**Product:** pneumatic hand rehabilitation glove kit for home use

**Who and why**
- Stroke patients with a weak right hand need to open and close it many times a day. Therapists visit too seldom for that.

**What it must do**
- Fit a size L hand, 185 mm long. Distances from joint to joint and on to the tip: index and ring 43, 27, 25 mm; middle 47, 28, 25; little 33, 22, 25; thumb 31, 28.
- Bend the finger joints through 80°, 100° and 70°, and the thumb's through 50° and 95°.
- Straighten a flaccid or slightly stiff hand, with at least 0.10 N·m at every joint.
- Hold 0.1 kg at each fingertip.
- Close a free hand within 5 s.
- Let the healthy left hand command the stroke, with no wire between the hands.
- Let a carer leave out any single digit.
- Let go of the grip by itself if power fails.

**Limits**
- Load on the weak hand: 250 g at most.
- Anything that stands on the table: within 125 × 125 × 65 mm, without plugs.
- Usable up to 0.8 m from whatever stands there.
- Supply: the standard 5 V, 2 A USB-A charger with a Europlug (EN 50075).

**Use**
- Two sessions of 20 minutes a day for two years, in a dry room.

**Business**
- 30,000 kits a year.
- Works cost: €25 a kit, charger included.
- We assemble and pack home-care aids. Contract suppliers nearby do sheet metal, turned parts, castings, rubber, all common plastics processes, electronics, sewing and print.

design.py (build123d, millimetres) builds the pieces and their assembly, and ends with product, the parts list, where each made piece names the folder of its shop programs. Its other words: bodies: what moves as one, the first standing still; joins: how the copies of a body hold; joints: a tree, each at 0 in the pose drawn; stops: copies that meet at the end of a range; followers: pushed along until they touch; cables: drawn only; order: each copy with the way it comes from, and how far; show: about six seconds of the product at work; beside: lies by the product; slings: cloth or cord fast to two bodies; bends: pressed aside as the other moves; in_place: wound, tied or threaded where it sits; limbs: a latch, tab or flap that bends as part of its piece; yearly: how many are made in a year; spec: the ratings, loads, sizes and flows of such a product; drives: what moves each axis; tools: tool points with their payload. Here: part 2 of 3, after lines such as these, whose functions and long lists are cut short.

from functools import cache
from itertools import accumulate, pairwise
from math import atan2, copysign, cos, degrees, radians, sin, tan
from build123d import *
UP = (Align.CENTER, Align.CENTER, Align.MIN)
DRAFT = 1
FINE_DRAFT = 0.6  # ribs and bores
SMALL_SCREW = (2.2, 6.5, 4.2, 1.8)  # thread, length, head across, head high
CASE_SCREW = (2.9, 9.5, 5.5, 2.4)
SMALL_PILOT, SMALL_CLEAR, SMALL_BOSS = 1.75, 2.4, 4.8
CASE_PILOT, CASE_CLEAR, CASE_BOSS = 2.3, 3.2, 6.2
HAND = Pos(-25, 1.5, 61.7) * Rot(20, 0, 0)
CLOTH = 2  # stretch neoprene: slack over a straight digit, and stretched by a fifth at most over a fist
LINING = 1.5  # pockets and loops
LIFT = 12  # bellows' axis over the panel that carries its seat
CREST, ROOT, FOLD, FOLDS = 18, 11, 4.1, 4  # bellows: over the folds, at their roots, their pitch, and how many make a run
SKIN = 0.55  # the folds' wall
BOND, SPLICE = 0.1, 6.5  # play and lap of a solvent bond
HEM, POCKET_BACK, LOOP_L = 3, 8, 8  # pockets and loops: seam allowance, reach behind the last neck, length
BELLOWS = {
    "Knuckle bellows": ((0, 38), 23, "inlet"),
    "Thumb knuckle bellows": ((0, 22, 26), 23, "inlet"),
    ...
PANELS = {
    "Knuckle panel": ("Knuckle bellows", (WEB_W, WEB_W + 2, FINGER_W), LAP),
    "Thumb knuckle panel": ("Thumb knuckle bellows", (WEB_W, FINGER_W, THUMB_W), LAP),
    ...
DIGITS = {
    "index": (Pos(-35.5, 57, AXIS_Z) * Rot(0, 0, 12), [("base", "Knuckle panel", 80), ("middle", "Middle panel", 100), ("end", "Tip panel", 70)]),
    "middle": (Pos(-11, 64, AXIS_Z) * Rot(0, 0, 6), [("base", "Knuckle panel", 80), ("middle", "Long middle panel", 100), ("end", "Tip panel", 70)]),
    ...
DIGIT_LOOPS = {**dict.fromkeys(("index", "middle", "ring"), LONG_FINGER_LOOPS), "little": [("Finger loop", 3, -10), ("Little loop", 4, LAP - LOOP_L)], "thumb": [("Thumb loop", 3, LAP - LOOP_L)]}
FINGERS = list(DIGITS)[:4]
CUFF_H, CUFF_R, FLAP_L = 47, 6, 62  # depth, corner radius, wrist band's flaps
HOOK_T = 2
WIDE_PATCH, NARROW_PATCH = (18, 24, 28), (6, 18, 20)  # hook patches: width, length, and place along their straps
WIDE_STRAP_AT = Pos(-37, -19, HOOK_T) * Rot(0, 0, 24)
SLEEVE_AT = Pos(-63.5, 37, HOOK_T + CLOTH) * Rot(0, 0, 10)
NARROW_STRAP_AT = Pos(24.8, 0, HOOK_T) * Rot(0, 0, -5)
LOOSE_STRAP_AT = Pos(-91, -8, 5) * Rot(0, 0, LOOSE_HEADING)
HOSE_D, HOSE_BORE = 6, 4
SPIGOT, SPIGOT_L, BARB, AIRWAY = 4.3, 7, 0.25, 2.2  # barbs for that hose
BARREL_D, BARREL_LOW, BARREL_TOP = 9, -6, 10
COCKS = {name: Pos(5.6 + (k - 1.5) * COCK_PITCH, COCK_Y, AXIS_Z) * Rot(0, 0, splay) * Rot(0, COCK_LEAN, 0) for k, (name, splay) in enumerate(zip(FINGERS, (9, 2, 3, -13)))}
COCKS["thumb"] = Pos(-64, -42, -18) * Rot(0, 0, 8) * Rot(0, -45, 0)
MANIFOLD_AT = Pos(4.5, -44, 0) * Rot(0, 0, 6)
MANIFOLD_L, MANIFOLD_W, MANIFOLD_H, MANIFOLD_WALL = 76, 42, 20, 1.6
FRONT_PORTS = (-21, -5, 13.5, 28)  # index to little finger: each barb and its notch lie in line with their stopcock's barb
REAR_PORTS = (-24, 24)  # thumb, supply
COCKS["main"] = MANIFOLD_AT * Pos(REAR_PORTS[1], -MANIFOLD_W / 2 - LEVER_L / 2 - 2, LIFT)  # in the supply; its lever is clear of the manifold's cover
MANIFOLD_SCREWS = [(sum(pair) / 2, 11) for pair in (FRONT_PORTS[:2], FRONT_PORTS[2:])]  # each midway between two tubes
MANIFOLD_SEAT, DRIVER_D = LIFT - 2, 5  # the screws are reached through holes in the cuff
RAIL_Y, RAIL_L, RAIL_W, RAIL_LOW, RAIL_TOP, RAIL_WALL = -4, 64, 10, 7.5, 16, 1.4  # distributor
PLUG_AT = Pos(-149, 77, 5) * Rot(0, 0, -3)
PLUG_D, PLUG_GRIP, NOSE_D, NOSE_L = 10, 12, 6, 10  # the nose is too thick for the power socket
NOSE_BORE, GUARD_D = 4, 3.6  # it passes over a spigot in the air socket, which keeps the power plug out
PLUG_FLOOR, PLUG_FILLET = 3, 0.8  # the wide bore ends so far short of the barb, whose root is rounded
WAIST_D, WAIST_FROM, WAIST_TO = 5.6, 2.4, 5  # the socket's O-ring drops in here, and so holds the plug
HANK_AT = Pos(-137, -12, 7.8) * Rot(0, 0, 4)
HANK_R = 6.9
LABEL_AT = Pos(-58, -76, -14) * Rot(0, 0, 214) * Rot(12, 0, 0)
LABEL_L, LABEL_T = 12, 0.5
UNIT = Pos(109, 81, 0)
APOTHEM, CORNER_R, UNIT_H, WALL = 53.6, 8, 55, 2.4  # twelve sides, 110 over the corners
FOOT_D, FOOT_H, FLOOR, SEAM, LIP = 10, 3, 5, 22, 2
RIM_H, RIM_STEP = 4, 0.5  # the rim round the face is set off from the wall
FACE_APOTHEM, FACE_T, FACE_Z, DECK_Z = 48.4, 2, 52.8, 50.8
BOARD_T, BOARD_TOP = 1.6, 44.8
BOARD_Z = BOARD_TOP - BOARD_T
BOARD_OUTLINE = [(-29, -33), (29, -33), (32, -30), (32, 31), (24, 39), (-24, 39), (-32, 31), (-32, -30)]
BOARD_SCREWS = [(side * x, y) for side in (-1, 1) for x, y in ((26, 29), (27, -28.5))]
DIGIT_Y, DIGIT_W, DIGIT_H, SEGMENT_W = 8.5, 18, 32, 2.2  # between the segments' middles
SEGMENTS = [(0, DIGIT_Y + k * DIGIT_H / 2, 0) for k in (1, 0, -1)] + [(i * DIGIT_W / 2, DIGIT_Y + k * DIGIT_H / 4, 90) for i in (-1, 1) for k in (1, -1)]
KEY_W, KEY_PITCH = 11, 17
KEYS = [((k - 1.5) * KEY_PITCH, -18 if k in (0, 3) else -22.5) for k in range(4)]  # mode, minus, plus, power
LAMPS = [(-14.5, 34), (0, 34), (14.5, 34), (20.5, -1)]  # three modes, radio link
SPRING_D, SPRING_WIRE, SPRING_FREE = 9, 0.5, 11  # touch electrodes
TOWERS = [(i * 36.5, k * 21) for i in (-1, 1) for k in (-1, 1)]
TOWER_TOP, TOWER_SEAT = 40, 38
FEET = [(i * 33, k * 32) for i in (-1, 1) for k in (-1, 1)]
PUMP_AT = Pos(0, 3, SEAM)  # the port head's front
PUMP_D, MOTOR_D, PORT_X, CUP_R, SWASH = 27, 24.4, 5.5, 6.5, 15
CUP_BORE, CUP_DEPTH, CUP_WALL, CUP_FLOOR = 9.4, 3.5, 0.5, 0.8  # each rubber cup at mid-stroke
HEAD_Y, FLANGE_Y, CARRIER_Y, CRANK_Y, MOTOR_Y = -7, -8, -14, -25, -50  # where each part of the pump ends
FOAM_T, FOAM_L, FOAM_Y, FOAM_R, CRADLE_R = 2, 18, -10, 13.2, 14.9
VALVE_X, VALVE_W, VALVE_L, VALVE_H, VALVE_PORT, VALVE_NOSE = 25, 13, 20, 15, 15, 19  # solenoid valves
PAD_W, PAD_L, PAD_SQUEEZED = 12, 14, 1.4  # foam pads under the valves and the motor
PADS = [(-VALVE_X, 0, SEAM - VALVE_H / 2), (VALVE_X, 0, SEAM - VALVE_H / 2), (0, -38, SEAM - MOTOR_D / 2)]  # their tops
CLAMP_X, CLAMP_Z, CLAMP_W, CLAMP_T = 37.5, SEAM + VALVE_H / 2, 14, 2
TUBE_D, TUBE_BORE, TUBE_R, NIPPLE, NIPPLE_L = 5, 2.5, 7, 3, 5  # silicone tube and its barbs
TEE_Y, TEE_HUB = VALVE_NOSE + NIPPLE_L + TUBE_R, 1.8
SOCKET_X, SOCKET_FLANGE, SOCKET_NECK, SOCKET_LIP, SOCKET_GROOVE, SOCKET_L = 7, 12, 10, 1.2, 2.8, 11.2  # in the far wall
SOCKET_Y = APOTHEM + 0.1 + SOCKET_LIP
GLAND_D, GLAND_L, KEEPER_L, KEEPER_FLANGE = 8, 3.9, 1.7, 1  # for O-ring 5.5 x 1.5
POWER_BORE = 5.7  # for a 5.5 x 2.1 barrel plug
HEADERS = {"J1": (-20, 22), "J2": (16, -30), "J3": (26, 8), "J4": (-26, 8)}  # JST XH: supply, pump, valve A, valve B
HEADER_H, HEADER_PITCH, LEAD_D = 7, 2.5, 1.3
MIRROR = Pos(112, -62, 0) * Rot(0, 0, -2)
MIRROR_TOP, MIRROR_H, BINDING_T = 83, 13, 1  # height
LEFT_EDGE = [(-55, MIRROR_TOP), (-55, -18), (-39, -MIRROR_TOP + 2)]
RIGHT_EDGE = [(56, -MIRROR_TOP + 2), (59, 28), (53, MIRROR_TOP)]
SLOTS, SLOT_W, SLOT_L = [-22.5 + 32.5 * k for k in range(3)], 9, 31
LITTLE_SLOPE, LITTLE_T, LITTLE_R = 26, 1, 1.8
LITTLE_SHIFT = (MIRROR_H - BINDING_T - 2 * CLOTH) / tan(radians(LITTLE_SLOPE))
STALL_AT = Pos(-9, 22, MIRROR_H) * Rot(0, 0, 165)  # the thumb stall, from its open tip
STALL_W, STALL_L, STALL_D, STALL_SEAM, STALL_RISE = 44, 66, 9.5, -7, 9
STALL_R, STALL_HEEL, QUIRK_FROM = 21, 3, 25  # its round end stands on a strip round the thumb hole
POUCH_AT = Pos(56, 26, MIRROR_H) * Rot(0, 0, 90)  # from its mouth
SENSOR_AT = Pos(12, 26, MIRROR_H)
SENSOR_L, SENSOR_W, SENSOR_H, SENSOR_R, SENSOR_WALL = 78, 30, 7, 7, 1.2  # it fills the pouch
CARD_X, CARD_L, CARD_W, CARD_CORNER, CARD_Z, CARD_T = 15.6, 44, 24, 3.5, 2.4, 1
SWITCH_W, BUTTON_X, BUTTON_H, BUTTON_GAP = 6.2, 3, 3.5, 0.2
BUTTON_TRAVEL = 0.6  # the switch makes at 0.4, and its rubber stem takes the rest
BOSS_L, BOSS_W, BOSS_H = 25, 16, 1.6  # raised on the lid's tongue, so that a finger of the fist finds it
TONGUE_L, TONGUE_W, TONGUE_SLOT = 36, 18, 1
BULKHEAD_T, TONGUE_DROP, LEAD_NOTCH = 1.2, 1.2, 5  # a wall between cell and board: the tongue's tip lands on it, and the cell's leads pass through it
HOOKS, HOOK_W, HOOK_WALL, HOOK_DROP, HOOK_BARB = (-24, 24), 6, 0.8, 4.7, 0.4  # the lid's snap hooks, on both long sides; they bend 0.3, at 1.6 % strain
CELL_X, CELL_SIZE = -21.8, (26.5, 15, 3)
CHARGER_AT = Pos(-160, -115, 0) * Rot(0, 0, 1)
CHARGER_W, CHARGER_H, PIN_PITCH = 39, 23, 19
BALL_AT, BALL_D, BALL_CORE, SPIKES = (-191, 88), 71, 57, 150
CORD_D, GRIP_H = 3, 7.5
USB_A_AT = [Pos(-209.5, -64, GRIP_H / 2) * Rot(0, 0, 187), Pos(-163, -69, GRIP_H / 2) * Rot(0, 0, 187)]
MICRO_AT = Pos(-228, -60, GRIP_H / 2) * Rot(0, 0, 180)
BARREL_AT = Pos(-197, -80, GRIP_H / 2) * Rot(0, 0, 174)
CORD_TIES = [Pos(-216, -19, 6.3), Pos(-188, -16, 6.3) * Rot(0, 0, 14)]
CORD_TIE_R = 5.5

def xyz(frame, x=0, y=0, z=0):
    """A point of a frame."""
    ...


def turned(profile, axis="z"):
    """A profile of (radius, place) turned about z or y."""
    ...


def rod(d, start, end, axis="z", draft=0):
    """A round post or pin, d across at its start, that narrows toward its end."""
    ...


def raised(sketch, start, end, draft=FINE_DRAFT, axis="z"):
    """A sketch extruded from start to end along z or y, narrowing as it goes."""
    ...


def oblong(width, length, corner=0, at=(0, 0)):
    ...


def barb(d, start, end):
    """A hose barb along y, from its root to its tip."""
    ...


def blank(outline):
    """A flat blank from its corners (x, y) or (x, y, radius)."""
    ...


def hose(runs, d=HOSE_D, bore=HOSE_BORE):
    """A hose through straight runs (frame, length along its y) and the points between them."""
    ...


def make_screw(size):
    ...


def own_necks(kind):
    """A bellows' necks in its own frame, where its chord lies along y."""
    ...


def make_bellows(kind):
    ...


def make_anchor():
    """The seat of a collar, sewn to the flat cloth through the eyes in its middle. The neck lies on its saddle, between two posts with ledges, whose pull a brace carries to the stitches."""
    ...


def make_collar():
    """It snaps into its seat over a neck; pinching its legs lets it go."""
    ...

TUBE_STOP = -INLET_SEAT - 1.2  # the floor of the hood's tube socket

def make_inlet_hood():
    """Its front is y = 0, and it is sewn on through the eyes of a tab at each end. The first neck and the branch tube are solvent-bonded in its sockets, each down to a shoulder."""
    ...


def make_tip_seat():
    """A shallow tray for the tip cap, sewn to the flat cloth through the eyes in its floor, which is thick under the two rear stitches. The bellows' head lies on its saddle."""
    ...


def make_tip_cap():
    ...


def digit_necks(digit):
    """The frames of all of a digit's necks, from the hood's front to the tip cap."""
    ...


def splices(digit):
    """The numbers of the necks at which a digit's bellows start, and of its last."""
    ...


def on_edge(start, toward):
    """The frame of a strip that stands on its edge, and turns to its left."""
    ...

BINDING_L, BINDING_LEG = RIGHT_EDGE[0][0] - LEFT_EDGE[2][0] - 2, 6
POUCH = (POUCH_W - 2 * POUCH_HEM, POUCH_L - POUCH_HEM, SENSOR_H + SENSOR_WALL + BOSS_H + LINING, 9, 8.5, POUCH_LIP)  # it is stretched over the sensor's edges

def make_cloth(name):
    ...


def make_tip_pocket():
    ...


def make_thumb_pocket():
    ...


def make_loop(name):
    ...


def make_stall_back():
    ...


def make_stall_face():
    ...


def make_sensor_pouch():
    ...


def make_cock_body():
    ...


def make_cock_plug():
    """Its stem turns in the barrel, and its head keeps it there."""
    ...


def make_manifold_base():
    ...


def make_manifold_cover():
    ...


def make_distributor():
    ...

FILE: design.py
def make_distributor_lid():  # its step locates it for the solvent bond
    with BuildPart() as lid:
        add(raised(oblong(RAIL_L - 0.1, RAIL_W - 0.1, 2), 0, RAIL_WALL, DRAFT))
        add(raised(oblong(RAIL_L - 2 * RAIL_WALL - 0.1, RAIL_W - 2 * RAIL_WALL - 0.1, 1), 0, -0.8, DRAFT))
    return lid.part


def make_hose_plug():
    """The barb's root is y = 0."""
    ribs = [(r, 3 * k + y) for k in range(4) for r, y in ((PLUG_D / 2 - 1.1, 0), (PLUG_D / 2, 0.3), (PLUG_D / 2, 1.7), (PLUG_D / 2 - 1.1, 2))]
    waist = [(d / 2, PLUG_GRIP + y) for d, y in ((NOSE_D, WAIST_FROM - 0.4), (WAIST_D, WAIST_FROM), (WAIST_D, WAIST_TO), (NOSE_D, WAIST_TO + 0.4))]
    end = PLUG_GRIP + NOSE_L
    with BuildPart() as plug:
        add(turned([(0, 0), *ribs, (PLUG_D / 2 - 1.1, PLUG_GRIP), (NOSE_D / 2, PLUG_GRIP), *waist, (NOSE_D / 2, end - 1.2), (NOSE_D / 2 - 0.4, end), (0, end)], "y"))
        add(barb(SPIGOT, 0, -SPIGOT_L))
        fillet([edge for edge in plug.edges().filter_by(GeomType.CIRCLE) if edge.arc_center.length < 1e-3 and edge.radius < HOSE_D / 2], PLUG_FILLET)
        add(rod(AIRWAY, PLUG_FLOOR, -SPIGOT_L, "y", -FINE_DRAFT), mode=Mode.SUBTRACT)
        add(turned([(0, PLUG_FLOOR), (AIRWAY / 2, PLUG_FLOOR), (NOSE_BORE / 2 - 0.2, PLUG_FLOOR + 1), (NOSE_BORE / 2, end), (0, end)], "y"), mode=Mode.SUBTRACT)
    return plug.part


RAIL_AT = HAND * MANIFOLD_AT * Pos(0, RAIL_Y)
TUBE_GAP = 0.3  # a tube stops so far short of its barb's shoulder


def on_barb(frame, root):
    """The straight run of a tube that leaves a barb whose root is at y = root."""
    return frame * Pos(0, root + TUBE_GAP), SPIGOT_L


def onto_barb(frame, root):
    """The straight run of a tube that ends on a barb."""
    return frame * Pos(0, root - TUBE_GAP - SPIGOT_L), SPIGOT_L


def rear_port(k):
    return RAIL_AT * Pos(REAR_PORTS[k], -RAIL_W / 2 - TUBE_GAP, LIFT) * Rot(0, 0, 180), MANIFOLD_W / 2 + RAIL_Y - RAIL_W / 2


def make_feed_tube(digit):
    """From the distributor to a stopcock."""
    last = onto_barb(HAND * COCKS[digit], -BARREL_D / 2)
    if digit != "thumb":
        return hose([on_barb(RAIL_AT * Pos(FRONT_PORTS[FINGERS.index(digit)], 0, LIFT), RAIL_W / 2), last])
    label = HAND * LABEL_AT * Pos(0, LABEL_L + 1) * Rot(0, 0, 180)
    return hose([rear_port(0), xyz(HAND, -21, -82, 8), xyz(HAND, -36, -92, -3), (label, LABEL_L + 2), last])


def make_branch_tube(digit):
    """From a stopcock into the hood, where it is solvent-bonded."""
    return hose([on_barb(HAND * COCKS[digit], BARREL_D / 2), (digit_necks(digit)[0] * Pos(0, TUBE_STOP - SPLICE), SPLICE)])


SUPPLY = HAND * COCKS["main"] * Rot(0, 0, 180)  # the main cock, seen from the distributor


def make_supply_tube():
    """From the distributor to the main cock."""
    return hose([rear_port(1), onto_barb(SUPPLY, -BARREL_D / 2)])


def make_main_hose():
    """0.87 m, tied in a hank for packing; it is untied for use."""
    def strand(turn, back):
        return HANK_AT * Rot(0, turn, 0) * Pos(0, 0, HANK_R - HOSE_D / 2) * Rot(0, 0, 180 * back) * Pos(0, -2), 4

    return hose([
        on_barb(SUPPLY, BARREL_D / 2), (-1, -111, 28), (-14, -131, 16), (-37, -143, 8), (-69, -148, 3.6), (-102, -143, 3.2), (-129, -127, 3.2), (-144, -103, 3.2), (-147, -72, 3.8), (-143, -42, 7),
        strand(-60, False), (-146, 8, 12), (-154, 22, 11), (-157, 31, 9), (-152, 39, 6), (-143, 38, 3.8), (-138, 27, 3.3), (-138, 8, 3.6),
        strand(180, True), (-138, -36, 3.3), (-137, -51, 3.2), (-127, -59, 3.2), (-116, -51, 3.2), (-117, -36, 3.2), (-123, -16, 3.2), (-126, 4, 3.2), (-125, 18, 3.2), (-120, 27, 3.2), (-110, 28, 3.2), (-103, 18, 3.2),
        (-101, 4, 3.2), (-100, -16, 3.2), (-100, -42, 3.2), (-97, -63, 3.2), (-106, -77, 3.8), (-122, -73, 8), (-132, -54, 11), (-133, -33, 10.5),
        strand(60, False), (-137, 12, 12), (-144, 36, 13), (-149, 56, 8), onto_barb(PLUG_AT, TUBE_GAP - PLUG_FILLET)])


def twist_tie(radius):
    with BuildPart() as tie:
        add(turned([(radius, -1.5), (radius + 0.8, -1.5), (radius + 0.8, 1.5), (radius, 1.5)], "y"))
        with Locations(Pos(-radius * 0.6, 0, radius * 0.8) * Rot(0, -37, 0) * Pos(0, 0, 0.3)):
            Cylinder(0.9, 7, align=UP)
    return tie.part


# ================================================================ pump unit
def twelve(inset=0, corner=CORNER_R):
    with BuildSketch() as sketch:
        RegularPolygon(APOTHEM - inset, 12, major_radius=False, rotation=15)
        fillet(sketch.vertices(), corner - min(inset, WALL))
    return sketch.sketch


def socket_notches():
    """Both sockets are trapped in the seam of the far wall."""
    with BuildPart() as notches:
        add(Pos(SOCKET_X, 0, SEAM) * rod(SOCKET_NECK + 0.2, APOTHEM - 4, APOTHEM + 1, "y"))
        for end in (-1, 1):
            add(raised(oblong(SOCKET_NECK + 0.2, 5, at=(-SOCKET_X, APOTHEM - 1.5)), SEAM, SEAM + end * (SOCKET_NECK + 0.2) / 2, DRAFT))
    return notches.part


def segments(width, shorter=0):
    with BuildSketch() as sketch:
        for x, y, turn in SEGMENTS:
            with Locations((x, y)):
                SlotOverall((DIGIT_H / 2 - 3.6 if turn else DIGIT_W - 4) - shorter, width, rotation=turn)
    return sketch.sketch


MASK_BAR, MASK_GAP = SEGMENT_W + 2.4, 0.3  # the light mask sticks to the face panel, clear of the board


def shell_room():
    with BuildPart() as room:
        add(raised(twelve(WALL), SEAM, DECK_Z, DRAFT))
        add(raised(twelve(WALL / 2), SEAM, SEAM + LIP + 0.2, DRAFT))
    return room.part


def make_shell():
    with BuildPart() as shell:
        add(raised(twelve(), SEAM, UNIT_H - RIM_H, DRAFT))
        add(raised(twelve(RIM_STEP + (UNIT_H - RIM_H - SEAM) * tan(radians(DRAFT))), UNIT_H - RIM_H, UNIT_H, DRAFT))
        fillet(shell.edges().group_by(Axis.Z)[-1], 2.6)
        add(raised(twelve(APOTHEM - FACE_APOTHEM - 0.15), UNIT_H, FACE_Z, DRAFT), mode=Mode.SUBTRACT)
        add(shell_room(), mode=Mode.SUBTRACT)
        add(raised(oblong(DIGIT_W + MASK_BAR + 0.3, DIGIT_H + MASK_BAR + 0.3, 2, (0, DIGIT_Y)), DECK_Z, FACE_Z, 0), mode=Mode.SUBTRACT)
        with Locations(*KEYS):
            add(rod(SPRING_D + 1, DECK_Z, FACE_Z), mode=Mode.SUBTRACT)
        with Locations(*LAMPS):  # light wells
            add(rod(6.6, DECK_Z, BOARD_TOP + 1.2, draft=DRAFT))
            add(rod(4.2, BOARD_TOP + 1.2, FACE_Z, draft=DRAFT), mode=Mode.SUBTRACT)
        for places, boss, pilot, end in ((BOARD_SCREWS, SMALL_BOSS, SMALL_PILOT, BOARD_TOP), (TOWERS, CASE_BOSS, CASE_PILOT, TOWER_TOP)):
            with Locations(*places):
                add(rod(boss + 0.2, DECK_Z, end, draft=FINE_DRAFT))
                add(rod(pilot + 0.1, end, DECK_Z + 0.4, draft=FINE_DRAFT), mode=Mode.SUBTRACT)
        add(socket_notches(), mode=Mode.SUBTRACT)
    return shell.part


def base_room():
    return raised(twelve(WALL), SEAM + LIP, FLOOR, DRAFT)


def make_base():
    nest = SEAM - 5
    with BuildPart() as base:
        add(raised(twelve(), SEAM, FOOT_H, DRAFT))
        fillet(base.edges().group_by(Axis.Z)[0], 2.6)
        add(raised(twelve(WALL / 2 + 0.1), SEAM, SEAM + LIP, DRAFT))
        add(base_room(), mode=Mode.SUBTRACT)
        for y in (FOAM_Y - 5, FOAM_Y + 5):  # the pump's cradles
            add(raised(oblong(29, 1.6, at=(0, y)), FLOOR, SEAM - 8.5))
        add(Pos(0, 0, SEAM) * rod(2 * CRADLE_R, FOAM_Y - FOAM_L / 2, FOAM_Y + FOAM_L / 2, "y"), mode=Mode.SUBTRACT)
        for side in (-1, 1):  # the valves' nests and the clamp's posts
            add(raised(oblong(VALVE_W + 3.6, VALVE_L + 3.6, 1.5, (side * VALVE_X, 0)), FLOOR, nest))
            add(raised(oblong(VALVE_W + 0.4, VALVE_L + 0.4, at=(side * VALVE_X, 0)), nest, FLOOR), mode=Mode.SUBTRACT)
            with Locations((side * CLAMP_X, FOAM_Y + 3)):
                add(rod(SMALL_BOSS + 0.8, FLOOR, CLAMP_Z, draft=FINE_DRAFT))
                add(rod(SMALL_PILOT, CLAMP_Z, CLAMP_Z - 6.5), mode=Mode.SUBTRACT)
                add(rod(2.8, FOOT_H, CLAMP_Z - 8.5, draft=FINE_DRAFT), mode=Mode.SUBTRACT)
            with Locations((side * 18, 0)):  # vents for the valves' room ports, the motor and the buzzer
                with GridLocations(3.8, 1, 5, 1):
                    add(raised(oblong(2.2, 22, 1, (0, -29)), FOOT_H, FLOOR, 0), mode=Mode.SUBTRACT)
        for x, y, top in PADS:  # ribs under the pads
            for width, length, shift in ((1.6, PAD_L - 2, 0), *[(PAD_W + 2.6, 1.6, k * (PAD_L - 1.6) / 2) for k in (-1, 0, 1)]):
                add(raised(oblong(width, length, at=(x, y + shift)), FLOOR, top - PAD_SQUEEZED))
        with Locations(*TOWERS):
            add(rod(9.8, FLOOR, TOWER_TOP, draft=FINE_DRAFT))
            add(rod(6.9, FOOT_H, TOWER_SEAT, draft=FINE_DRAFT), mode=Mode.SUBTRACT)
            add(rod(CASE_CLEAR, TOWER_SEAT, TOWER_TOP), mode=Mode.SUBTRACT)
        add(socket_notches(), mode=Mode.SUBTRACT)
        for side in (-1, 1):  # the lip is left out at the sockets
            add(raised(oblong(SOCKET_NECK + 0.6, 5, at=(side * SOCKET_X, APOTHEM - 1.5)), SEAM, SEAM + LIP, 0), mode=Mode.SUBTRACT)
    return base.part


def make_face_panel():
    """Light shows through the thinned windows of digit and lamps; a fingertip finds each key by its dish."""
    with BuildPart() as panel:
        add(raised(twelve(APOTHEM - FACE_APOTHEM), 0, FACE_T, DRAFT))
        with BuildSketch(Plane.XY.offset(FACE_T)):
            add(segments(SEGMENT_W - 0.6))
            with Locations(*KEYS):
                RectangleRounded(KEY_W, KEY_W, 3.5)
            with Locations(*LAMPS):
                Circle(1.6)
        extrude(amount=-0.7, mode=Mode.SUBTRACT)
    return panel.part


def make_light_mask():
    high = FACE_Z - BOARD_TOP - MASK_GAP
    with BuildPart() as mask:
        add(raised(oblong(DIGIT_W + MASK_BAR, DIGIT_H + MASK_BAR, 2, (0, DIGIT_Y)), 0, high))
        add(raised(segments(SEGMENT_W), 0, high), mode=Mode.SUBTRACT)
        for side in (-1, 1):
            add(raised(oblong(DIGIT_W - MASK_BAR, DIGIT_H / 2 - MASK_BAR, 1, (0, DIGIT_Y + side * DIGIT_H / 4)), 0, high), mode=Mode.SUBTRACT)
        with Locations((0, DIGIT_Y)), GridLocations(DIGIT_W, DIGIT_H / 2, 2, 3):  # the corners are cored
            add(rod(1.6, 0, high, draft=FINE_DRAFT), mode=Mode.SUBTRACT)
    return mask.part


def make_main_board():
    with BuildPart() as board:
        extrude(blank(BOARD_OUTLINE), BOARD_T)
        with Locations(*BOARD_SCREWS):
            Cylinder(SMALL_CLEAR / 2, BOARD_T, align=UP, mode=Mode.SUBTRACT)
    return board.part


@cache
def make_touch_spring():
    with BuildPart() as spring:
        with BuildSketch():
            Circle(SPRING_D / 2)
            Circle(SPRING_D / 2 - SPRING_WIRE, mode=Mode.SUBTRACT)
        extrude(amount=FACE_Z - BOARD_TOP)
    return spring.part


def make_pump_clamp():  # its arch squeezes the foam sleeve, and its wings hold the valves down on their pads
    with BuildSketch() as section:
        with Locations((0, SEAM - CLAMP_Z)):
            Circle(CRADLE_R + CLAMP_T)
        add(oblong(2 * CLAMP_X + 8, CLAMP_T, at=(0, CLAMP_T / 2)))
        with Locations((0, SEAM - CLAMP_Z)):
            Circle(CRADLE_R, mode=Mode.SUBTRACT)
        add(oblong(100, 50, at=(0, -25)), mode=Mode.SUBTRACT)
    with BuildPart() as clamp:
        add(raised(section.sketch, -CLAMP_W, CLAMP_W, 0, "y"))
        add(raised(oblong(2 * CLAMP_X + 8, CLAMP_W, 3), 0, CRADLE_R, DRAFT), mode=Mode.INTERSECT)
        with GridLocations(2 * CLAMP_X, 1, 2, 1):
            add(rod(SMALL_CLEAR, 0, CLAMP_T), mode=Mode.SUBTRACT)
    return clamp.part


# The pump, as sold: three rubber cups, worked in turn by a wobble plate on the motor's shaft
CUPS = [Rot(0, 120 * k, 0) * Pos(0, 0, -CUP_R) for k in range(3)]
TIE_RODS = [Rot(0, 120 * k, 0) * Pos(0, 0, 11) for k in range(3)]
WOBBLE_Y = CARRIER_Y - 4
TERMINALS = [(side * 8, MOTOR_Y - 1.2, 0) for side in (-1, 1)]


def make_pump_motor():
    with BuildPart() as motor:
        add(turned([(1.05, CRANK_Y), (MOTOR_D / 2 - 0.6, CRANK_Y), (MOTOR_D / 2, CRANK_Y - 0.6), (MOTOR_D / 2, MOTOR_Y), (3, MOTOR_Y), (3, MOTOR_Y - 1.5), (0, MOTOR_Y - 1.5), (0, MOTOR_Y),
                    (1.05, MOTOR_Y), (1.05, MOTOR_Y + 3), (8.3, MOTOR_Y + 3), (8.3, CRANK_Y - 2.5), (1.05, CRANK_Y - 2.5)], "y"))
        with Locations(*TERMINALS):
            Box(0.5, 2.4, 2)
        for side in (-1, 1):  # cooling holes
            add(Pos(0, 0, side * 6) * rod(2.4, MOTOR_Y, MOTOR_Y + 3, "y"), mode=Mode.SUBTRACT)
    return motor.part


def make_pump_rotor():
    with BuildPart() as rotor:
        add(turned([(0, MOTOR_Y + 0.1), (1, MOTOR_Y + 0.1), (1, MOTOR_Y + 3.1), (2.5, MOTOR_Y + 3.1), (2.5, MOTOR_Y + 7), (8, MOTOR_Y + 7), (8, CRANK_Y - 4), (2, CRANK_Y - 4), (2, CRANK_Y - 2.6),
                    (1, CRANK_Y - 2.6), (1, CRANK_Y + 2), (3.5, CRANK_Y + 2), (3.5, WOBBLE_Y - 1), (0, WOBBLE_Y - 1)], "y"))
        add(Pos(0, WOBBLE_Y) * Rot(0, 0, SWASH) * rod(2 * CUP_R + 4, -1.6, 0, "y"))
    return rotor.part


def pump_disc(start, end):
    with BuildPart() as disc:
        add(rod(PUMP_D, start, end, "y"))
        with Locations(*TIE_RODS):
            add(rod(2, start, max(end, CRANK_Y + 5), "y"), mode=Mode.SUBTRACT)
    return disc.part


def make_pump_crankcase():
    with BuildPart() as case:
        add(pump_disc(CARRIER_Y, CRANK_Y))
        add(rod(2 * CUP_R + 5.6, CARRIER_Y, CRANK_Y + 1.5, "y"), mode=Mode.SUBTRACT)
        add(rod(4, CRANK_Y, CARRIER_Y, "y"), mode=Mode.SUBTRACT)
        add(Pos(0, CRANK_Y + 3) * rod(2, 0, -PUMP_D), mode=Mode.SUBTRACT)  # breather
    return case.part


def make_pump_carrier():
    with BuildPart() as carrier:
        add(pump_disc(FLANGE_Y, CARRIER_Y))
        with Locations(*CUPS):
            add(rod(CUP_BORE + 2 * CUP_WALL + 0.1, FLANGE_Y, CARRIER_Y, "y"), mode=Mode.SUBTRACT)
    return carrier.part


def make_pump_diaphragm():
    slope, radius = tan(radians(SWASH)), CUP_BORE / 2
    with BuildPart() as diaphragm:
        add(pump_disc(HEAD_Y + 0.1, FLANGE_Y - 0.1))
        for cup in CUPS:
            stem, floor = WOBBLE_Y + (cup.position.X + 1.25) * slope, HEAD_Y - CUP_DEPTH + cup.position.X * slope
            add(cup * turned([(0, stem), (1.2, stem), (2, floor - CUP_FLOOR - 1.5), (radius + CUP_WALL, floor - CUP_FLOOR), (radius + CUP_WALL, FLANGE_Y), (0, FLANGE_Y)], "y"))
            add(cup * turned([(0, floor - CUP_FLOOR), (radius, floor), (radius, HEAD_Y + 0.1), (0, HEAD_Y + 0.1)], "y"), mode=Mode.SUBTRACT)
    return diaphragm.part


def make_pump_head():
    """Its flap valves lead from the inlet at -x through the cups to the outlet at +x."""
    with BuildPart() as head:
        add(pump_disc(0, HEAD_Y))
        for side, level, radius in ((-1, -4.5, CUP_R + 1.5), (1, -2.5, CUP_R - 1.5)):
            add(Pos(side * PORT_X, 0) * barb(NIPPLE, 0, NIPPLE_L))
            add(turned([(radius - 1.5, level - 0.5), (radius + 1.3, level - 0.5), (radius + 1.3, level + 0.5), (radius - 1.5, level + 0.5)], "y"), mode=Mode.SUBTRACT)
            add(Pos(side * PORT_X, 0) * rod(1.8, NIPPLE_L, -0.8, "y"), mode=Mode.SUBTRACT)
            add(Solid.make_cylinder(0.7, (Vector(side * radius, level, 0) - Vector(side * PORT_X, -0.3, 0)).length, Plane((side * PORT_X, -0.3, 0), z_dir=(side * (radius - PORT_X), level + 0.3, 0))), mode=Mode.SUBTRACT)
            for cup in CUPS:
                add(cup * Pos(0, 0, CUP_R - radius) * rod(1.4, HEAD_Y, level, "y"), mode=Mode.SUBTRACT)
    return head.part


@cache
def make_pump_screw():
    with BuildPart() as screw:
        add(turned([(0, 1.3), (1.4, 1.3), (1.8, 0.8), (1.8, 0), (1, 0), (1, CRANK_Y + 5.5), (0, CRANK_Y + 5.5)], "y"))
    return screw.part


VALVE_TAGS = [(side * 4, -VALVE_L / 2 - 1.2, 0) for side in (-1, 1)]
VALVE_HEAD = 9


@cache
def make_solenoid_valve():
    """Common port at -x, glove port at +y, room port at -y."""
    with BuildPart() as valve:
        Box(VALVE_W, VALVE_L, VALVE_H)
        Box(VALVE_W, VALVE_L - 2.4, VALVE_H - 2.4, mode=Mode.SUBTRACT)
        add(rod(VALVE_W - 1, -VALVE_L / 2 + 1, VALVE_L / 2 - 1, "y"))
        add(rod(VALVE_HEAD, VALVE_L / 2, VALVE_NOSE, "y"))
        add(rod(3, -VALVE_L / 2, -VALVE_L / 2 - 4, "y"))
        add(barb(NIPPLE, VALVE_NOSE, VALVE_NOSE + NIPPLE_L))
        with Locations(Pos(0, VALVE_PORT) * Rot(0, 0, 90)):
            add(barb(NIPPLE, VALVE_HEAD / 2 - 0.5, VALVE_HEAD / 2 + NIPPLE_L))
            add(rod(1.8, 0, VALVE_HEAD / 2 + NIPPLE_L, "y"), mode=Mode.SUBTRACT)
        add(rod(1.8, VALVE_PORT - 1, VALVE_NOSE + NIPPLE_L, "y"), mode=Mode.SUBTRACT)
        add(rod(1.6, -VALVE_L / 2 - 4, VALVE_L / 2 - 4, "y"), mode=Mode.SUBTRACT)
        with Locations(*VALVE_TAGS):
            Box(0.5, 2.4, 1.6)
    return valve.part


@cache
def make_tee():
    with BuildPart() as tee:
        Box(2 * TEE_HUB, 2 * TEE_HUB, 2 * TEE_HUB)
        for turn in (-90, 0, 90):
            add(Rot(0, 0, turn) * barb(NIPPLE, TEE_HUB, TEE_HUB + NIPPLE_L))
        for turn in (-90, 0, 90):
            add(Rot(0, 0, turn) * rod(1.8, 0, TEE_HUB + NIPPLE_L, "y"), mode=Mode.SUBTRACT)
    return tee.part


def make_relief_valve():
    with BuildPart() as valve:
        add(turned([(0, 0), (4, 0), (4, 6), (3, 7), (0, 7)], "y"))
        add(barb(NIPPLE, 0, -NIPPLE_L))
        add(rod(1.8, -NIPPLE_L, 1, "y"), mode=Mode.SUBTRACT)
        add(rod(2.4, 7, 3, "y"), mode=Mode.SUBTRACT)
    return valve.part

@cache
def silicone_tube(first, second=0):
    """Along +y from the origin, then, if it has a second leg, round to +x."""
    with BuildPart() as tube:
        with BuildLine() as path:
            FilletPolyline((0, 0), (0, first), (second, first), radius=TUBE_R) if second else Line((0, 0), (0, first))
        with BuildSketch(Plane.XZ):
            Circle(TUBE_D / 2)
            Circle(TUBE_BORE / 2, mode=Mode.SUBTRACT)
        sweep(path=path.line)
    return tube.part


def make_air_socket():
    """Its mouth is y = 0."""
    flange, neck, inner = SOCKET_FLANGE / 2, SOCKET_NECK / 2, -SOCKET_LIP - SOCKET_GROOVE
    with BuildPart() as socket:
        add(turned([(0, 0), (flange, 0), (flange, -SOCKET_LIP), (neck, -SOCKET_LIP), (neck, inner), (flange, inner), (flange, inner - 1.4), (GLAND_D / 2 + 0.3, inner - 1.4), (GLAND_D / 2 + 0.3, -SOCKET_L), (0, -SOCKET_L)], "y"))
        add(barb(NIPPLE + 0.1, -SOCKET_L, -SOCKET_L - NIPPLE_L))
        add(rod(GLAND_D, 0, -GLAND_L, "y"), mode=Mode.SUBTRACT)
        add(rod(NOSE_D + 0.4, -GLAND_L, KEEPER_FLANGE - NOSE_L - 0.5, "y", FINE_DRAFT), mode=Mode.SUBTRACT)
        add(rod(GUARD_D, -SOCKET_L, -0.2, "y", FINE_DRAFT))
        add(rod(1.5, 0, 0.5 - SOCKET_L, "y", FINE_DRAFT), mode=Mode.SUBTRACT)
        add(rod(1.3, 0.5 - SOCKET_L, -SOCKET_L - NIPPLE_L, "y"), mode=Mode.SUBTRACT)
    return socket.part


def make_seal_keeper():  # its flange is solvent-bonded to the socket's mouth, over the O-ring
    outer, inner, rim = GLAND_D / 2 - 0.02, NOSE_D / 2 + 0.05, SOCKET_FLANGE / 2
    with BuildPart() as keeper:
        add(turned([(inner, -KEEPER_L), (outer, -KEEPER_L), (outer, 0), (rim, 0), (rim - 0.2, KEEPER_FLANGE), (inner + 0.5, KEEPER_FLANGE), (inner, 0)]))
    return keeper.part


def make_o_ring():
    with BuildPart() as ring:
        Torus(3.5, 0.75)
    return ring.part


POWER_TAGS = [(side * 2.5, -14 - 1.2, 0) for side in (-1, 1)]


def make_power_socket():
    with BuildPart() as socket:
        add(raised(oblong(SOCKET_NECK - 0.2, SOCKET_NECK), 0, -14, 0, "y"))
        for y in (0, -SOCKET_LIP - SOCKET_GROOVE):
            add(raised(oblong(SOCKET_FLANGE - 0.6, SOCKET_FLANGE, 1), y, y - SOCKET_LIP, 0, "y"))
        add(rod(POWER_BORE, 0, -10, "y"), mode=Mode.SUBTRACT)
        add(rod(2, -10, -1.5, "y"))
        with Locations(*POWER_TAGS):
            Box(0.5, 2.4, 2)
    return socket.part


@cache
def make_header():  # JST B2B-XH-A, hanging under the board
    with BuildPart() as header:
        add(raised(oblong(7.4, 5.8), 0, -HEADER_H, 0))
        add(raised(oblong(5.8, 4.2), -2, -HEADER_H, 0), mode=Mode.SUBTRACT)
        add(raised(oblong(3.6, 2, at=(0, 2.5)), -3, -HEADER_H, 0), mode=Mode.SUBTRACT)
    return header.part


@cache
def make_lead_plug():  # JST XHP-2, keyed
    with BuildPart() as plug:
        add(raised(oblong(5.84, 4.1), -2, -HEADER_H - 1.5, 0))
        add(raised(oblong(3.4, 1.4, at=(0, 2.2)), -3.2, -HEADER_H - 1.5, 0))
        add(raised(oblong(7.2, 4.1), -HEADER_H - 0.7, -HEADER_H - 1.5, 0))
    return plug.part


@cache
def make_foot():
    with BuildPart() as foot:
        Cone(FOOT_D / 2 - 0.8, FOOT_D / 2, FOOT_H, align=(Align.CENTER, Align.CENTER, Align.MAX))
    return foot.part


# ================================================================ the mirror glove's radio button
CARD_OUTLINE = [(-CARD_L / 2, -CARD_W / 2), *[(CARD_L / 2 - x, side * (CARD_W / 2 - y)) for side, x, y in ((-1, CARD_CORNER, 0), (-1, 0, CARD_CORNER), (1, 0, CARD_CORNER), (1, CARD_CORNER, 0))], (-CARD_L / 2, CARD_W / 2)]
CARD_PEGS = [(CARD_X + i * (CARD_L / 2 - 4), k * (CARD_W / 2 - 1)) for i in (-1, 1) for k in (-1, 1)]
TONGUE_TIP = CARD_X - CARD_L / 2 - 0.15 - BULKHEAD_T  # no part of the tongue lies over the cell
BOSS_X = TONGUE_TIP + 1 + BOSS_L / 2


def sensor_room():
    return raised(oblong(SENSOR_L - 2 * SENSOR_WALL, SENSOR_W - 2 * SENSOR_WALL, SENSOR_R - SENSOR_WALL), SENSOR_H, SENSOR_WALL)


def usb_notch():
    return raised(oblong(6, 9, at=(SENSOR_L / 2, 0)), SENSOR_H, CARD_Z + CARD_T - 0.5, DRAFT)


def hook_windows(side):
    """A hook's barb stands in each; a small screwdriver pushes it back from outside."""
    return [raised(oblong(HOOK_W + 0.6, 1.1, at=(x, SENSOR_H - HOOK_DROP - 0.45)), side * (SENSOR_W / 2 - 2), side * SENSOR_W / 2, 0, "y") for x in HOOKS]


def make_sensor_case():
    with BuildPart() as case:
        add(raised(oblong(SENSOR_L, SENSOR_W, SENSOR_R), SENSOR_H, 0))
        add(sensor_room(), mode=Mode.SUBTRACT)
        for x in (BUTTON_X, CARD_PEGS[-1][0] - 6):  # ribs under the board
            add(raised(oblong(1, SENSOR_W - 2, at=(x, 0)), SENSOR_WALL, CARD_Z, 0))
        add(raised(oblong(BULKHEAD_T, SENSOR_W - 2, at=(TONGUE_TIP + BULKHEAD_T / 2, 0)), SENSOR_WALL, SENSOR_H - TONGUE_DROP))
        add(raised(oblong(2 * BULKHEAD_T, LEAD_NOTCH, at=(TONGUE_TIP + BULKHEAD_T / 2, 0)), SENSOR_H, CARD_Z + CARD_T - 0.2), mode=Mode.SUBTRACT)
        for side in (-1, 1):  # two walls beside the cell carry the lid over it
            add(raised(oblong(CELL_SIZE[0] - 2, 1, at=(CELL_X, side * (CELL_SIZE[1] / 2 + 1.1))), SENSOR_WALL, SENSOR_H))
        for x, y in CARD_PEGS:  # ribs beside the board
            add(raised(oblong(1, 2, at=(x - 2, y * (CARD_W / 2 + 1.1) / abs(y))), SENSOR_WALL, CARD_Z + CARD_T, 0))
        add([usb_notch(), *hook_windows(-1), *hook_windows(1)], mode=Mode.SUBTRACT)
    return case.part


def boss_room():
    return raised(oblong(BOSS_L - 2 * SENSOR_WALL, BOSS_W - 2 * SENSOR_WALL, 5 - SENSOR_WALL, (BOSS_X, 0)), 0, BOSS_H, DRAFT)


def make_sensor_lid():
    """A fist presses the boss on its tongue, whose pip works the switch. Two posts then land on the board, over a rib, and the tip on the case's bulkhead; they take the rest of the force."""
    board = CARD_Z + CARD_T - SENSOR_H
    with BuildPart() as lid:
        add(raised(oblong(SENSOR_L, SENSOR_W, SENSOR_R), 0, SENSOR_WALL, DRAFT))
        with BuildSketch():
            add(oblong(TONGUE_L + TONGUE_SLOT, TONGUE_W + 2 * TONGUE_SLOT, at=(TONGUE_TIP + (TONGUE_L - TONGUE_SLOT) / 2, 0)))
            add(oblong(TONGUE_L, TONGUE_W, at=(TONGUE_TIP + TONGUE_L / 2, 0)), mode=Mode.SUBTRACT)
        extrude(amount=SENSOR_WALL, mode=Mode.SUBTRACT)
        add(raised(oblong(BOSS_L, BOSS_W, 5, (BOSS_X, 0)), SENSOR_WALL, SENSOR_WALL + BOSS_H, DRAFT))
        fillet(lid.edges().group_by(Axis.Z)[-1], 1)
        add(boss_room(), mode=Mode.SUBTRACT)
        with Locations((BUTTON_X, 0)):
            add(rod(3, BOSS_H, board + BUTTON_H + BUTTON_GAP, draft=DRAFT))
        for side in (-1, 1):
            add(raised(oblong(1.4, 3.4, at=(BUTTON_X, side * (SWITCH_W / 2 + 2.4))), BOSS_H, board + BUTTON_GAP + BUTTON_TRAVEL))
        with Locations(*CARD_PEGS):
            add(rod(1.8, 0, board, draft=DRAFT))
        add(raised(oblong(1, SENSOR_W - 2 * SENSOR_R, at=(SENSOR_WALL + 0.6 - SENSOR_L / 2, 0)), 0, -1, 0))
        back, tip = SENSOR_W / 2 - SENSOR_WALL - 0.1, -HOOK_DROP - 0.9
        for x in HOOKS:
            with BuildSketch(Plane.YZ.offset(x)):
                Polygon((back - HOOK_WALL - 0.4, 0), (back - HOOK_WALL - 0.05, -0.4), (back - HOOK_WALL + 0.05, tip), (back, tip), (back + HOOK_BARB, -HOOK_DROP - 0.2), (back + HOOK_BARB, -HOOK_DROP), (back, -HOOK_DROP), (back, 0), align=None)
                mirror(about=Plane.YZ)
            extrude(amount=HOOK_W / 2, both=True)
    return lid.part


def make_sensor_board():
    with BuildPart() as board:
        extrude(blank(CARD_OUTLINE), CARD_T)
    return board.part


def make_push_switch():
    with BuildPart() as switch:
        Box(SWITCH_W, SWITCH_W, 2.4, align=UP)
        add(rod(3.1, 0.8, 2.4), mode=Mode.SUBTRACT)
    return switch.part


def make_switch_plunger():
    return rod(3, 0.8 + BUTTON_TRAVEL, BUTTON_H)


def make_cell():  # pouch cell 301525 with its protection board
    with BuildPart() as cell:
        Box(*CELL_SIZE, align=UP)
        fillet(cell.edges().filter_by(Axis.X), 1)
    return cell.part


# ================================================================ accessories
def make_charger():
    """The nose has the Europlug's outline (EN 50075); the USB-A port is in the far end."""
    nose, body = 19, 53
    with BuildPart() as charger:
        with BuildSketch(Plane.YZ.offset(-nose)):
            with Locations((0, CHARGER_H / 2)):
                RectangleRounded(CHARGER_W, CHARGER_H, 5)
        extrude(amount=-body)
        fillet(charger.edges().group_by(Axis.X)[0], 2)
        fillet(charger.edges().group_by(Axis.X)[-1], 0.8)
        with BuildSketch(Plane.YZ.offset(-nose - 1.5)):  # the seam between the case and its front
            with Locations((0, CHARGER_H / 2)):
                Rectangle(CHARGER_W, CHARGER_H)
                RectangleRounded(CHARGER_W - 0.8, CHARGER_H - 0.8, 4.6, mode=Mode.SUBTRACT)
        extrude(amount=-0.4, mode=Mode.SUBTRACT)
        with BuildSketch(Plane.YZ) as face:
            with Locations((0, CHARGER_H / 2)):
                Polygon((17.6, 0), (13, 6.8), (-13, 6.8), (-17.6, 0), (-13, -6.8), (13, -6.8), align=None)
            fillet(face.vertices(), 2)
        extrude(amount=-nose)
        with Locations((-nose - body, 0, CHARGER_H / 2)):
            Box(20, 12.5, 5.1, mode=Mode.SUBTRACT)
        with Locations(*[Pos(0, side * PIN_PITCH / 2, CHARGER_H / 2) * Rot(0, 90, 0) for side in (-1, 1)]):
            Cylinder(1.9, 10, align=UP)
    return charger.part


@cache
def make_charger_pin():  # 4 across, standing 19 from the nose
    with BuildPart() as pin:
        Cylinder(2, 9, align=UP)
        fillet(pin.edges().group_by(Axis.Z)[-1], 1.6)
    return pin.part


@cache
def plug_grip(width, length):
    """Its front is y = 0, and the cord leaves toward -y."""
    with BuildPart() as grip:
        add(raised(oblong(width, GRIP_H, min(2.5 + (width < 10), width / 2 - 0.1)), 0, -length, 0, "y"))
        fillet(grip.edges().group_by(Axis.Y)[0], 1)
        add(rod(6, -length, -length - 6, "y", 9))
        for k in (1, 2, 3):  # grooves, so that the strain relief bends
            y, floor = -length - 1.5 * k, 2.5 - 0.2 * k
            add(turned([(floor, y - 0.3), (3, y - 0.3), (3, y + 0.3), (floor, y + 0.3)], "y"), mode=Mode.SUBTRACT)
    return grip.part


@cache
def plug_shell(width, high, length):
    """USB-A is 12 x 4.5 and micro-B 6.85 x 1.8."""
    with BuildPart() as shell:
        add(raised(oblong(width, high, 0.4), 0, length, 0, "y"))
        add(raised(oblong(width - 0.6, high / 2 - 0.3, at=(0, high / 4 - 0.15)), 2, length, 0, "y"), mode=Mode.SUBTRACT)
        if width > 10:
            with Locations(*[(side * 2.8, length - 6.2, high / 2) for side in (-1, 1)]):
                Box(2.3, 2.3, 1, mode=Mode.SUBTRACT)
    return shell.part


def make_barrel():  # 5.5 x 2.1
    with BuildPart() as barrel:
        add(turned([(0, 0), (2.75, 0), (2.75, 10), (2.3, 10.5), (1.05, 10.5), (1.05, 1), (0, 1)], "y"))
    return barrel.part


def make_ball():
    spike = turned([(0, BALL_CORE / 2 - 0.8), (3.3, BALL_CORE / 2 - 0.8), (1, BALL_D / 2 - 0.6), (0.5, BALL_D / 2), (0, BALL_D / 2)])
    rows = 11
    places = [Rot(0, 0, 360 * (k + row % 2 / 2) / count) * Rot(0, 180 * row / rows, 0) for row in range(rows + 1) for count in [max(1, round(SPIKES / 7 * sin(radians(180 * row / rows))))] for k in range(count)]
    with BuildPart() as ball:
        Sphere(BALL_CORE / 2, rotation=(90, 0, 0))
        add([place * spike for place in places])
        Sphere(BALL_CORE / 2 - 1.6, mode=Mode.SUBTRACT)
    return ball.part


# ================================================================ assembly
# Every joint of every digit: digit, its number there, name, panel, bellows, curl, range.
STAGES = [(digit, k, name, panel, PANELS[panel][0], sum(BELLOWS[PANELS[panel][0]][0]), most) for digit, (_, stages) in DIGITS.items() for k, (name, panel, most) in enumerate(stages)]
UNDER = -LIFT - CLOTH
# Every seat and collar: digit, the number of its neck, and its frame.
SEATS = [(digit, neck, frame) for digit in DIGITS for neck, frame in enumerate(digit_necks(digit)[1:-1], 1)]
# Every loop: digit, size and place.
LOOP_PLACES = [(digit, name, digit_necks(digit)[neck] * Pos(0, start, UNDER) * Rot(0, 180, 0)) for digit in DIGITS for name, neck, start in DIGIT_LOOPS[digit]]
POCKET_AT = Pos(0, -POCKET_BACK, UNDER) * Rot(0, 180, 0)
LITTLE_AT = (MIRROR * Pos(SLOTS[2] - LITTLE_SHIFT / 2 + (LITTLE_R + LITTLE_T / 2) / sin(radians(LITTLE_SLOPE)), MIRROR_TOP, (MIRROR_H + BINDING_T) / 2)
             * Rot(0, -LITTLE_SLOPE, 0) * Rot(180, 0, 0) * Pos(0, 0, -LITTLE_T / 2))
STALL_PLACE = MIRROR * STALL_AT * Pos(0, STALL_L, STALL_HEEL) * Rot(-STALL_RISE, 0, 0) * Pos(0, -STALL_L)
SENSOR = MIRROR * SENSOR_AT
VALVES = [UNIT * Pos(side * VALVE_X, 0, SEAM) * Rot(0, 90 - 90 * side, 0) for side in (1, -1)]  # A on the outlet, B on the inlet
AIR_SOCKET, POWER_SOCKET = (UNIT * Pos(side * SOCKET_X, SOCKET_Y, SEAM) for side in (1, -1))
RELIEF_Z = 2 * NIPPLE_L + TEE_HUB + 0.4
CUFF_PATCH = HAND * Pos(6, -14, CLOTH - CUFF_H)
BINDINGS = [MIRROR * Pos((LEFT_EDGE[2][0] + RIGHT_EDGE[0][0]) / 2, LEFT_EDGE[2][1] + BINDING_LEG, z) * Rot(0, 0, 180) for z in (BINDING_T + CLOTH, MIRROR_H)]


def panel_necks(digit, k):
    """The numbers of the necks over one panel, from the one at its root."""
    first, last = list(accumulate((len(PANELS[panel][1]) - 1 for _, panel, _ in DIGITS[digit][1]), initial=1))[k:k + 2]
    return range(first, last + 1)


def placed_bellows(kind):
    return [digit_necks(digit)[splices(digit)[k]] * own_necks(kind)[0].inverse() * make_bellows(kind) for digit, k, _, _, bellows, *_ in STAGES if bellows == kind]


def placed_panels(kind):
    return [digit_necks(digit)[panel_necks(digit, k)[0]] * Pos(0, 0, UNDER) * make_cloth(kind) for digit, k, _, panel, *_ in STAGES if panel == kind]


def placed_loops(kind):
    return [place * make_loop(kind) for _, name, place in LOOP_PLACES if name == kind]


def mirrored(x, y):
    """The places of a tube at x, and turned over at -x."""
    return [UNIT * Pos(side * x, y, SEAM) * Rot(0, 90 - 90 * side, 0) for side in (1, -1)]


if __name__ == "__main__":
    small_screw, case_screw = make_screw(SMALL_SCREW), make_screw(CASE_SCREW)
    cord_tie, over = twist_tie(CORD_TIE_R), Rot(180, 0, 0)
    assembly = Compound(children=[
        HAND * Pos(0, 0, -CLOTH) * make_cloth("Cuff"),  # Cuff-1
        HAND * Pos(0, 0, -CLOTH) * make_cloth("Glove back"),  # Glove back-1
        *placed_panels("Knuckle panel"),  # Knuckle panel
        *placed_panels("Thumb knuckle panel"),  # Thumb knuckle panel
        *placed_panels("Middle panel"),  # Middle panel
        *placed_panels("Long middle panel"),  # Long middle panel
        *placed_panels("Short middle panel"),  # Short middle panel
        *placed_panels("Tip panel"),  # Tip panel
        *placed_panels("Thumb tip panel"),  # Thumb tip panel
        *placed_loops("Wide loop"),  # Wide loop
        *placed_loops("Finger loop"),  # Finger loop
        *placed_loops("Little loop"),  # Little loop
        *placed_loops("Thumb loop"),  # Thumb loop
        *[digit_necks(finger)[-1] * POCKET_AT * make_tip_pocket() for finger in FINGERS],  # Tip pocket
        digit_necks("thumb")[-1] * POCKET_AT * make_thumb_pocket(),  # Thumb pocket-1
        HAND * WIDE_STRAP_AT * make_cloth("Wide strap"),  # Wide strap-1
        HAND * SLEEVE_AT * make_cloth("Web sleeve"),  # Web sleeve-1
        HAND * NARROW_STRAP_AT * make_cloth("Narrow strap"),  # Narrow strap-1
        HAND * LOOSE_STRAP_AT * make_cloth("Loose strap"),  # Loose strap-1
        HAND * WIDE_STRAP_AT * Pos(0, WIDE_PATCH[2], -HOOK_T) * make_cloth("Wide hook patch"),  # Wide hook patch-1
        CUFF_PATCH * make_cloth("Wide hook patch"),  # Wide hook patch-2
        HAND * NARROW_STRAP_AT * Pos(0, NARROW_PATCH[2], -HOOK_T) * make_cloth("Narrow hook patch"),  # Narrow hook patch-1
        HAND * LOOSE_STRAP_AT * Pos(0, 14, -2 * CLOTH - CLOTH - HOOK_T) * make_cloth("Narrow hook patch"),  # Narrow hook patch-2
        *[digit_necks(digit)[0] * make_inlet_hood() for digit in DIGITS],  # Inlet hood
        *placed_bellows("Knuckle bellows"),  # Knuckle bellows
        *placed_bellows("Thumb knuckle bellows"),  # Thumb knuckle bellows
        *placed_bellows("Middle bellows"),  # Middle bellows
        *placed_bellows("Long middle bellows"),  # Long middle bellows
        *placed_bellows("Short middle bellows"),  # Short middle bellows
        *placed_bellows("End bellows"),  # End bellows
        *placed_bellows("Thumb end bellows"),  # Thumb end bellows
        *[frame * make_anchor() for *_, frame in SEATS],  # Anchor
        *[frame * make_collar() for *_, frame in SEATS],  # Collar
        *[digit_necks(digit)[-1] * make_tip_seat() for digit in DIGITS],  # Tip seat
        *[digit_necks(digit)[-1] * make_tip_cap() for digit in DIGITS],  # Tip cap
        *[HAND * place * make_cock_body() for place in COCKS.values()],  # Cock body
        *[HAND * place * make_cock_plug() for place in COCKS.values()],  # Cock plug
        make_branch_tube("index"),  # Index branch tube-1
        make_branch_tube("middle"),  # Middle branch tube-1
        make_branch_tube("ring"),  # Ring branch tube-1
        make_branch_tube("little"),  # Little branch tube-1
        make_branch_tube("thumb"),  # Thumb branch tube-1
        make_feed_tube("index"),  # Index feed tube-1
        make_feed_tube("middle"),  # Middle feed tube-1
        make_feed_tube("ring"),  # Ring feed tube-1
        make_feed_tube("little"),  # Little feed tube-1
        make_feed_tube("thumb"),  # Thumb feed tube-1
        HAND * LABEL_AT * Pos(0, LABEL_L / 2, HOSE_D / 2) * Rot(0, 0, 90) * make_cloth("Tube label"),  # Tube label-1
        HAND * MANIFOLD_AT * make_manifold_base(),  # Manifold base-1
        HAND * MANIFOLD_AT * make_manifold_cover(),  # Manifold cover-1
        RAIL_AT * make_distributor(),  # Distributor-1
        RAIL_AT * Pos(0, 0, RAIL_TOP) * make_distributor_lid(),  # Distributor lid-1
        *[HAND * MANIFOLD_AT * Pos(x, y, MANIFOLD_SEAT) * over * small_screw for x, y in MANIFOLD_SCREWS],  # Small screw
        make_supply_tube(),  # Supply tube-1
        make_main_hose(),  # Main hose-1
        PLUG_AT * make_hose_plug(),  # Hose plug-1
        HANK_AT * twist_tie(HANK_R),  # Hose tie-1
        UNIT * make_base(),  # Base-1
        UNIT * make_shell(),  # Shell-1
        UNIT * Pos(0, 0, FACE_Z) * make_face_panel(),  # Face panel-1
        UNIT * Pos(0, 0, BOARD_TOP + MASK_GAP) * make_light_mask(),  # Light mask-1
        UNIT * Pos(0, 0, BOARD_Z) * make_main_board(),  # Main board-1
        *[UNIT * Pos(x, y, BOARD_TOP) * make_touch_spring() for x, y in KEYS],  # Touch spring
        *[UNIT * Pos(x, y, BOARD_Z) * make_header() for x, y in HEADERS.values()],  # Header
        *[UNIT * Pos(x, y, BOARD_Z) * make_lead_plug() for x, y in HEADERS.values()],  # Lead plug
        *[UNIT * Pos(x, y, BOARD_Z) * over * small_screw for x, y in BOARD_SCREWS],  # Small screw
        *[UNIT * Pos(side * CLAMP_X, FOAM_Y + 3, CLAMP_Z + CLAMP_T) * small_screw for side in (-1, 1)],  # Small screw
        *[UNIT * Pos(x, y, TOWER_SEAT) * over * case_screw for x, y in TOWERS],  # Case screw
        *[UNIT * Pos(x, y, FOOT_H) * make_foot() for x, y in FEET],  # Foot
        UNIT * PUMP_AT * make_pump_motor(),  # Pump motor-1
        UNIT * PUMP_AT * make_pump_rotor(),  # Pump rotor-1
        UNIT * PUMP_AT * make_pump_crankcase(),  # Pump crankcase-1
        UNIT * PUMP_AT * make_pump_carrier(),  # Pump carrier-1
        UNIT * PUMP_AT * make_pump_diaphragm(),  # Pump diaphragm-1
        UNIT * PUMP_AT * make_pump_head(),  # Pump head-1
        *[UNIT * PUMP_AT * place * make_pump_screw() for place in TIE_RODS],  # Pump screw
        UNIT * Pos(0, FOAM_Y, SEAM) * Rot(0, 90, 0) * Rot(0, 0, 90) * Pos(0, 0, FOAM_R) * make_cloth("Foam sleeve"),  # Foam sleeve-1
        *[UNIT * Pos(x, y, top - PAD_SQUEEZED) * make_cloth("Foam pad") for x, y, top in PADS],  # Foam pad
        UNIT * Pos(0, FOAM_Y + 3, CLAMP_Z) * make_pump_clamp(),  # Pump clamp-1
        VALVES[0] * make_solenoid_valve(),  # Solenoid valve-1
        VALVES[1] * make_solenoid_valve(),  # Vent valve-1
        *[place * silicone_tube(VALVE_PORT - PUMP_AT.position.Y - TUBE_GAP, VALVE_X - VALVE_HEAD / 2 - TUBE_GAP - PORT_X) for place in mirrored(PORT_X, PUMP_AT.position.Y + TUBE_GAP)],  # Pump tube
        *[place * silicone_tube(TEE_Y - VALVE_NOSE - TUBE_GAP, VALVE_X - SOCKET_X - TEE_HUB - 1) for place in mirrored(-VALVE_X, VALVE_NOSE + TUBE_GAP)],  # Valve tube
        UNIT * Pos(SOCKET_X, TEE_Y, SEAM) * make_tee(),  # Tee-1
        UNIT * Pos(-SOCKET_X, TEE_Y, SEAM) * Rot(90, 0, 0) * make_tee(),  # Tee-2
        UNIT * Pos(4.4, TEE_Y, SEAM) * Rot(0, 0, 90) * silicone_tube(8.8),  # Short tube-1
        UNIT * Pos(SOCKET_X, TEE_Y + TEE_HUB + 1, SEAM) * silicone_tube(8.8),  # Short tube-2
        UNIT * Pos(-SOCKET_X, TEE_Y, SEAM + TEE_HUB + 1) * Rot(90, 0, 0) * silicone_tube(8.8),  # Short tube-3
        UNIT * Pos(-SOCKET_X, TEE_Y, SEAM + RELIEF_Z) * Rot(90, 0, 0) * make_relief_valve(),  # Relief valve-1
        AIR_SOCKET * make_air_socket(),  # Air socket-1
        AIR_SOCKET * Pos(0, 0.9 - GLAND_L) * Rot(90, 0, 0) * make_o_ring(),  # O-ring-1
        AIR_SOCKET * Rot(-90, 0, 0) * make_seal_keeper(),  # Seal keeper-1
        POWER_SOCKET * make_power_socket(),  # Power socket-1
        MIRROR * Pos(0, 0, BINDING_T) * make_cloth("Mirror back"),  # Mirror back-1
        MIRROR * Pos(0, 0, MIRROR_H - CLOTH) * make_cloth("Mirror palm"),  # Mirror palm-1
        on_edge(*LEFT_EDGE[:2]) * make_cloth("Thumb side gusset"),  # Thumb side gusset-1
        on_edge(*RIGHT_EDGE[:2]) * make_cloth("Outer gusset"),  # Outer gusset-1
        *[Pos(0, 0, (BINDING_T + CLOTH) / 2) * on_edge((x + CLOTH - SLOT_W / 2, MIRROR_TOP), (x + CLOTH - SLOT_W / 2, 0)) * make_cloth("Fourchette") for x in SLOTS[:2]],  # Fourchette
        LITTLE_AT * make_cloth("Little fourchette"),  # Little fourchette-1
        *[place * make_cloth("Cuff binding") for place in BINDINGS],  # Cuff binding
        MIRROR * POUCH_AT * make_sensor_pouch(),  # Sensor pouch-1
        MIRROR * Pos(18, 28, MIRROR_H + POUCH[2]) * Rot(0, 0, 90) * make_cloth("Pouch label"),  # Pouch label-1
        STALL_PLACE * make_stall_back(),  # Stall back-1
        STALL_PLACE * make_stall_face(),  # Stall face-1
        STALL_PLACE * Pos(0, 13) * make_cloth("Stall lining"),  # Stall lining-1
        MIRROR * STALL_AT * Pos(STALL_W / 2 - LINING, QUIRK_FROM) * Rot(0, 90, 0) * make_cloth("Stall quirk"),  # Stall quirk-1
        SENSOR * make_sensor_case(),  # Sensor case-1
        SENSOR * Pos(0, 0, SENSOR_H) * make_sensor_lid(),  # Sensor lid-1
        SENSOR * Pos(CARD_X, 0, CARD_Z) * make_sensor_board(),  # Sensor board-1
        SENSOR * Pos(BUTTON_X, 0, CARD_Z + CARD_T) * make_push_switch(),  # Push switch-1
        SENSOR * Pos(BUTTON_X, 0, CARD_Z + CARD_T) * make_switch_plunger(),  # Switch plunger-1
        SENSOR * Pos(CELL_X, 0, SENSOR_WALL) * make_cell(),  # Cell-1
        CHARGER_AT * make_charger(),  # Charger-1
        *[CHARGER_AT * Pos(10, side * PIN_PITCH / 2, CHARGER_H / 2) * Rot(0, 90, 0) * make_charger_pin() for side in (-1, 1)],  # Charger pin
        *[place * plug_grip(15, 18) for place in USB_A_AT],  # USB-A grip
        *[place * plug_shell(12, 4.5, 13) for place in USB_A_AT],  # USB-A shell
        MICRO_AT * plug_grip(10.6, 16),  # Micro-B grip-1
        MICRO_AT * plug_shell(6.85, 1.8, 7),  # Micro-B shell-1
        BARREL_AT * plug_grip(9.5, 14),  # Barrel grip-1
        BARREL_AT * make_barrel(),  # Barrel-1
        *[place * cord_tie for place in CORD_TIES],  # Cord tie
        Pos(*BALL_AT, BALL_D / 2) * make_ball(),  # Ball-1
    ])


# ================================================================ product
BLACK, WHITE, ORANGE, BLACK_CLOTH, GREY_CLOTH, COPPER = "#17181b plastic", "white plastic", "#ff7f27 fabric", "#15171c fabric", "#434855 fabric", "#c47d5c paint"
PUMP = "diaphragm pump 5 V 0.6 A, 3 L/min, +120 / -60 kPa, with DC motor"
CHARGER, SWITCH = "USB charger 230 V to 5 V 2 A, Europlug", "tactile switch 6.2 x 6.2 x 3.5, surface mount, rubber stem, 3.5 N"
COCK = "plastic three-way stopcock, barbs for 6 x 4 tube, third way open to the room"
TONGUE_TURN = degrees((BUTTON_GAP + BUTTON_TRAVEL) / (TONGUE_TIP + TONGUE_L - BUTTON_X))
PRESSURE, RELIEF, VACUUM = 0.1, 0.11, 0.054  # N/mm2; the vacuum is nine tenths of the pump's limit, and is reached within a stroke
BELLOWS_AREA = radians(180) * ((CREST + ROOT) / 4 - SKIN / 2) ** 2
# N/mm of one fold at Shore 88 A, over its whole squeeze and its whole stretch. Under pressure at its blown pitch it has 1.5, so a run between two collars squirms at 0.14 N/mm2, above the relief.
SQUEEZE_RATE, STRETCH_RATE = 1, 2.4
CLOTH_RATE = 40  # N for each unit of strain of a digit's panel
STROKE_TIME = 4  # seconds in which 3 L/min curl all five digits; full pressure takes 8
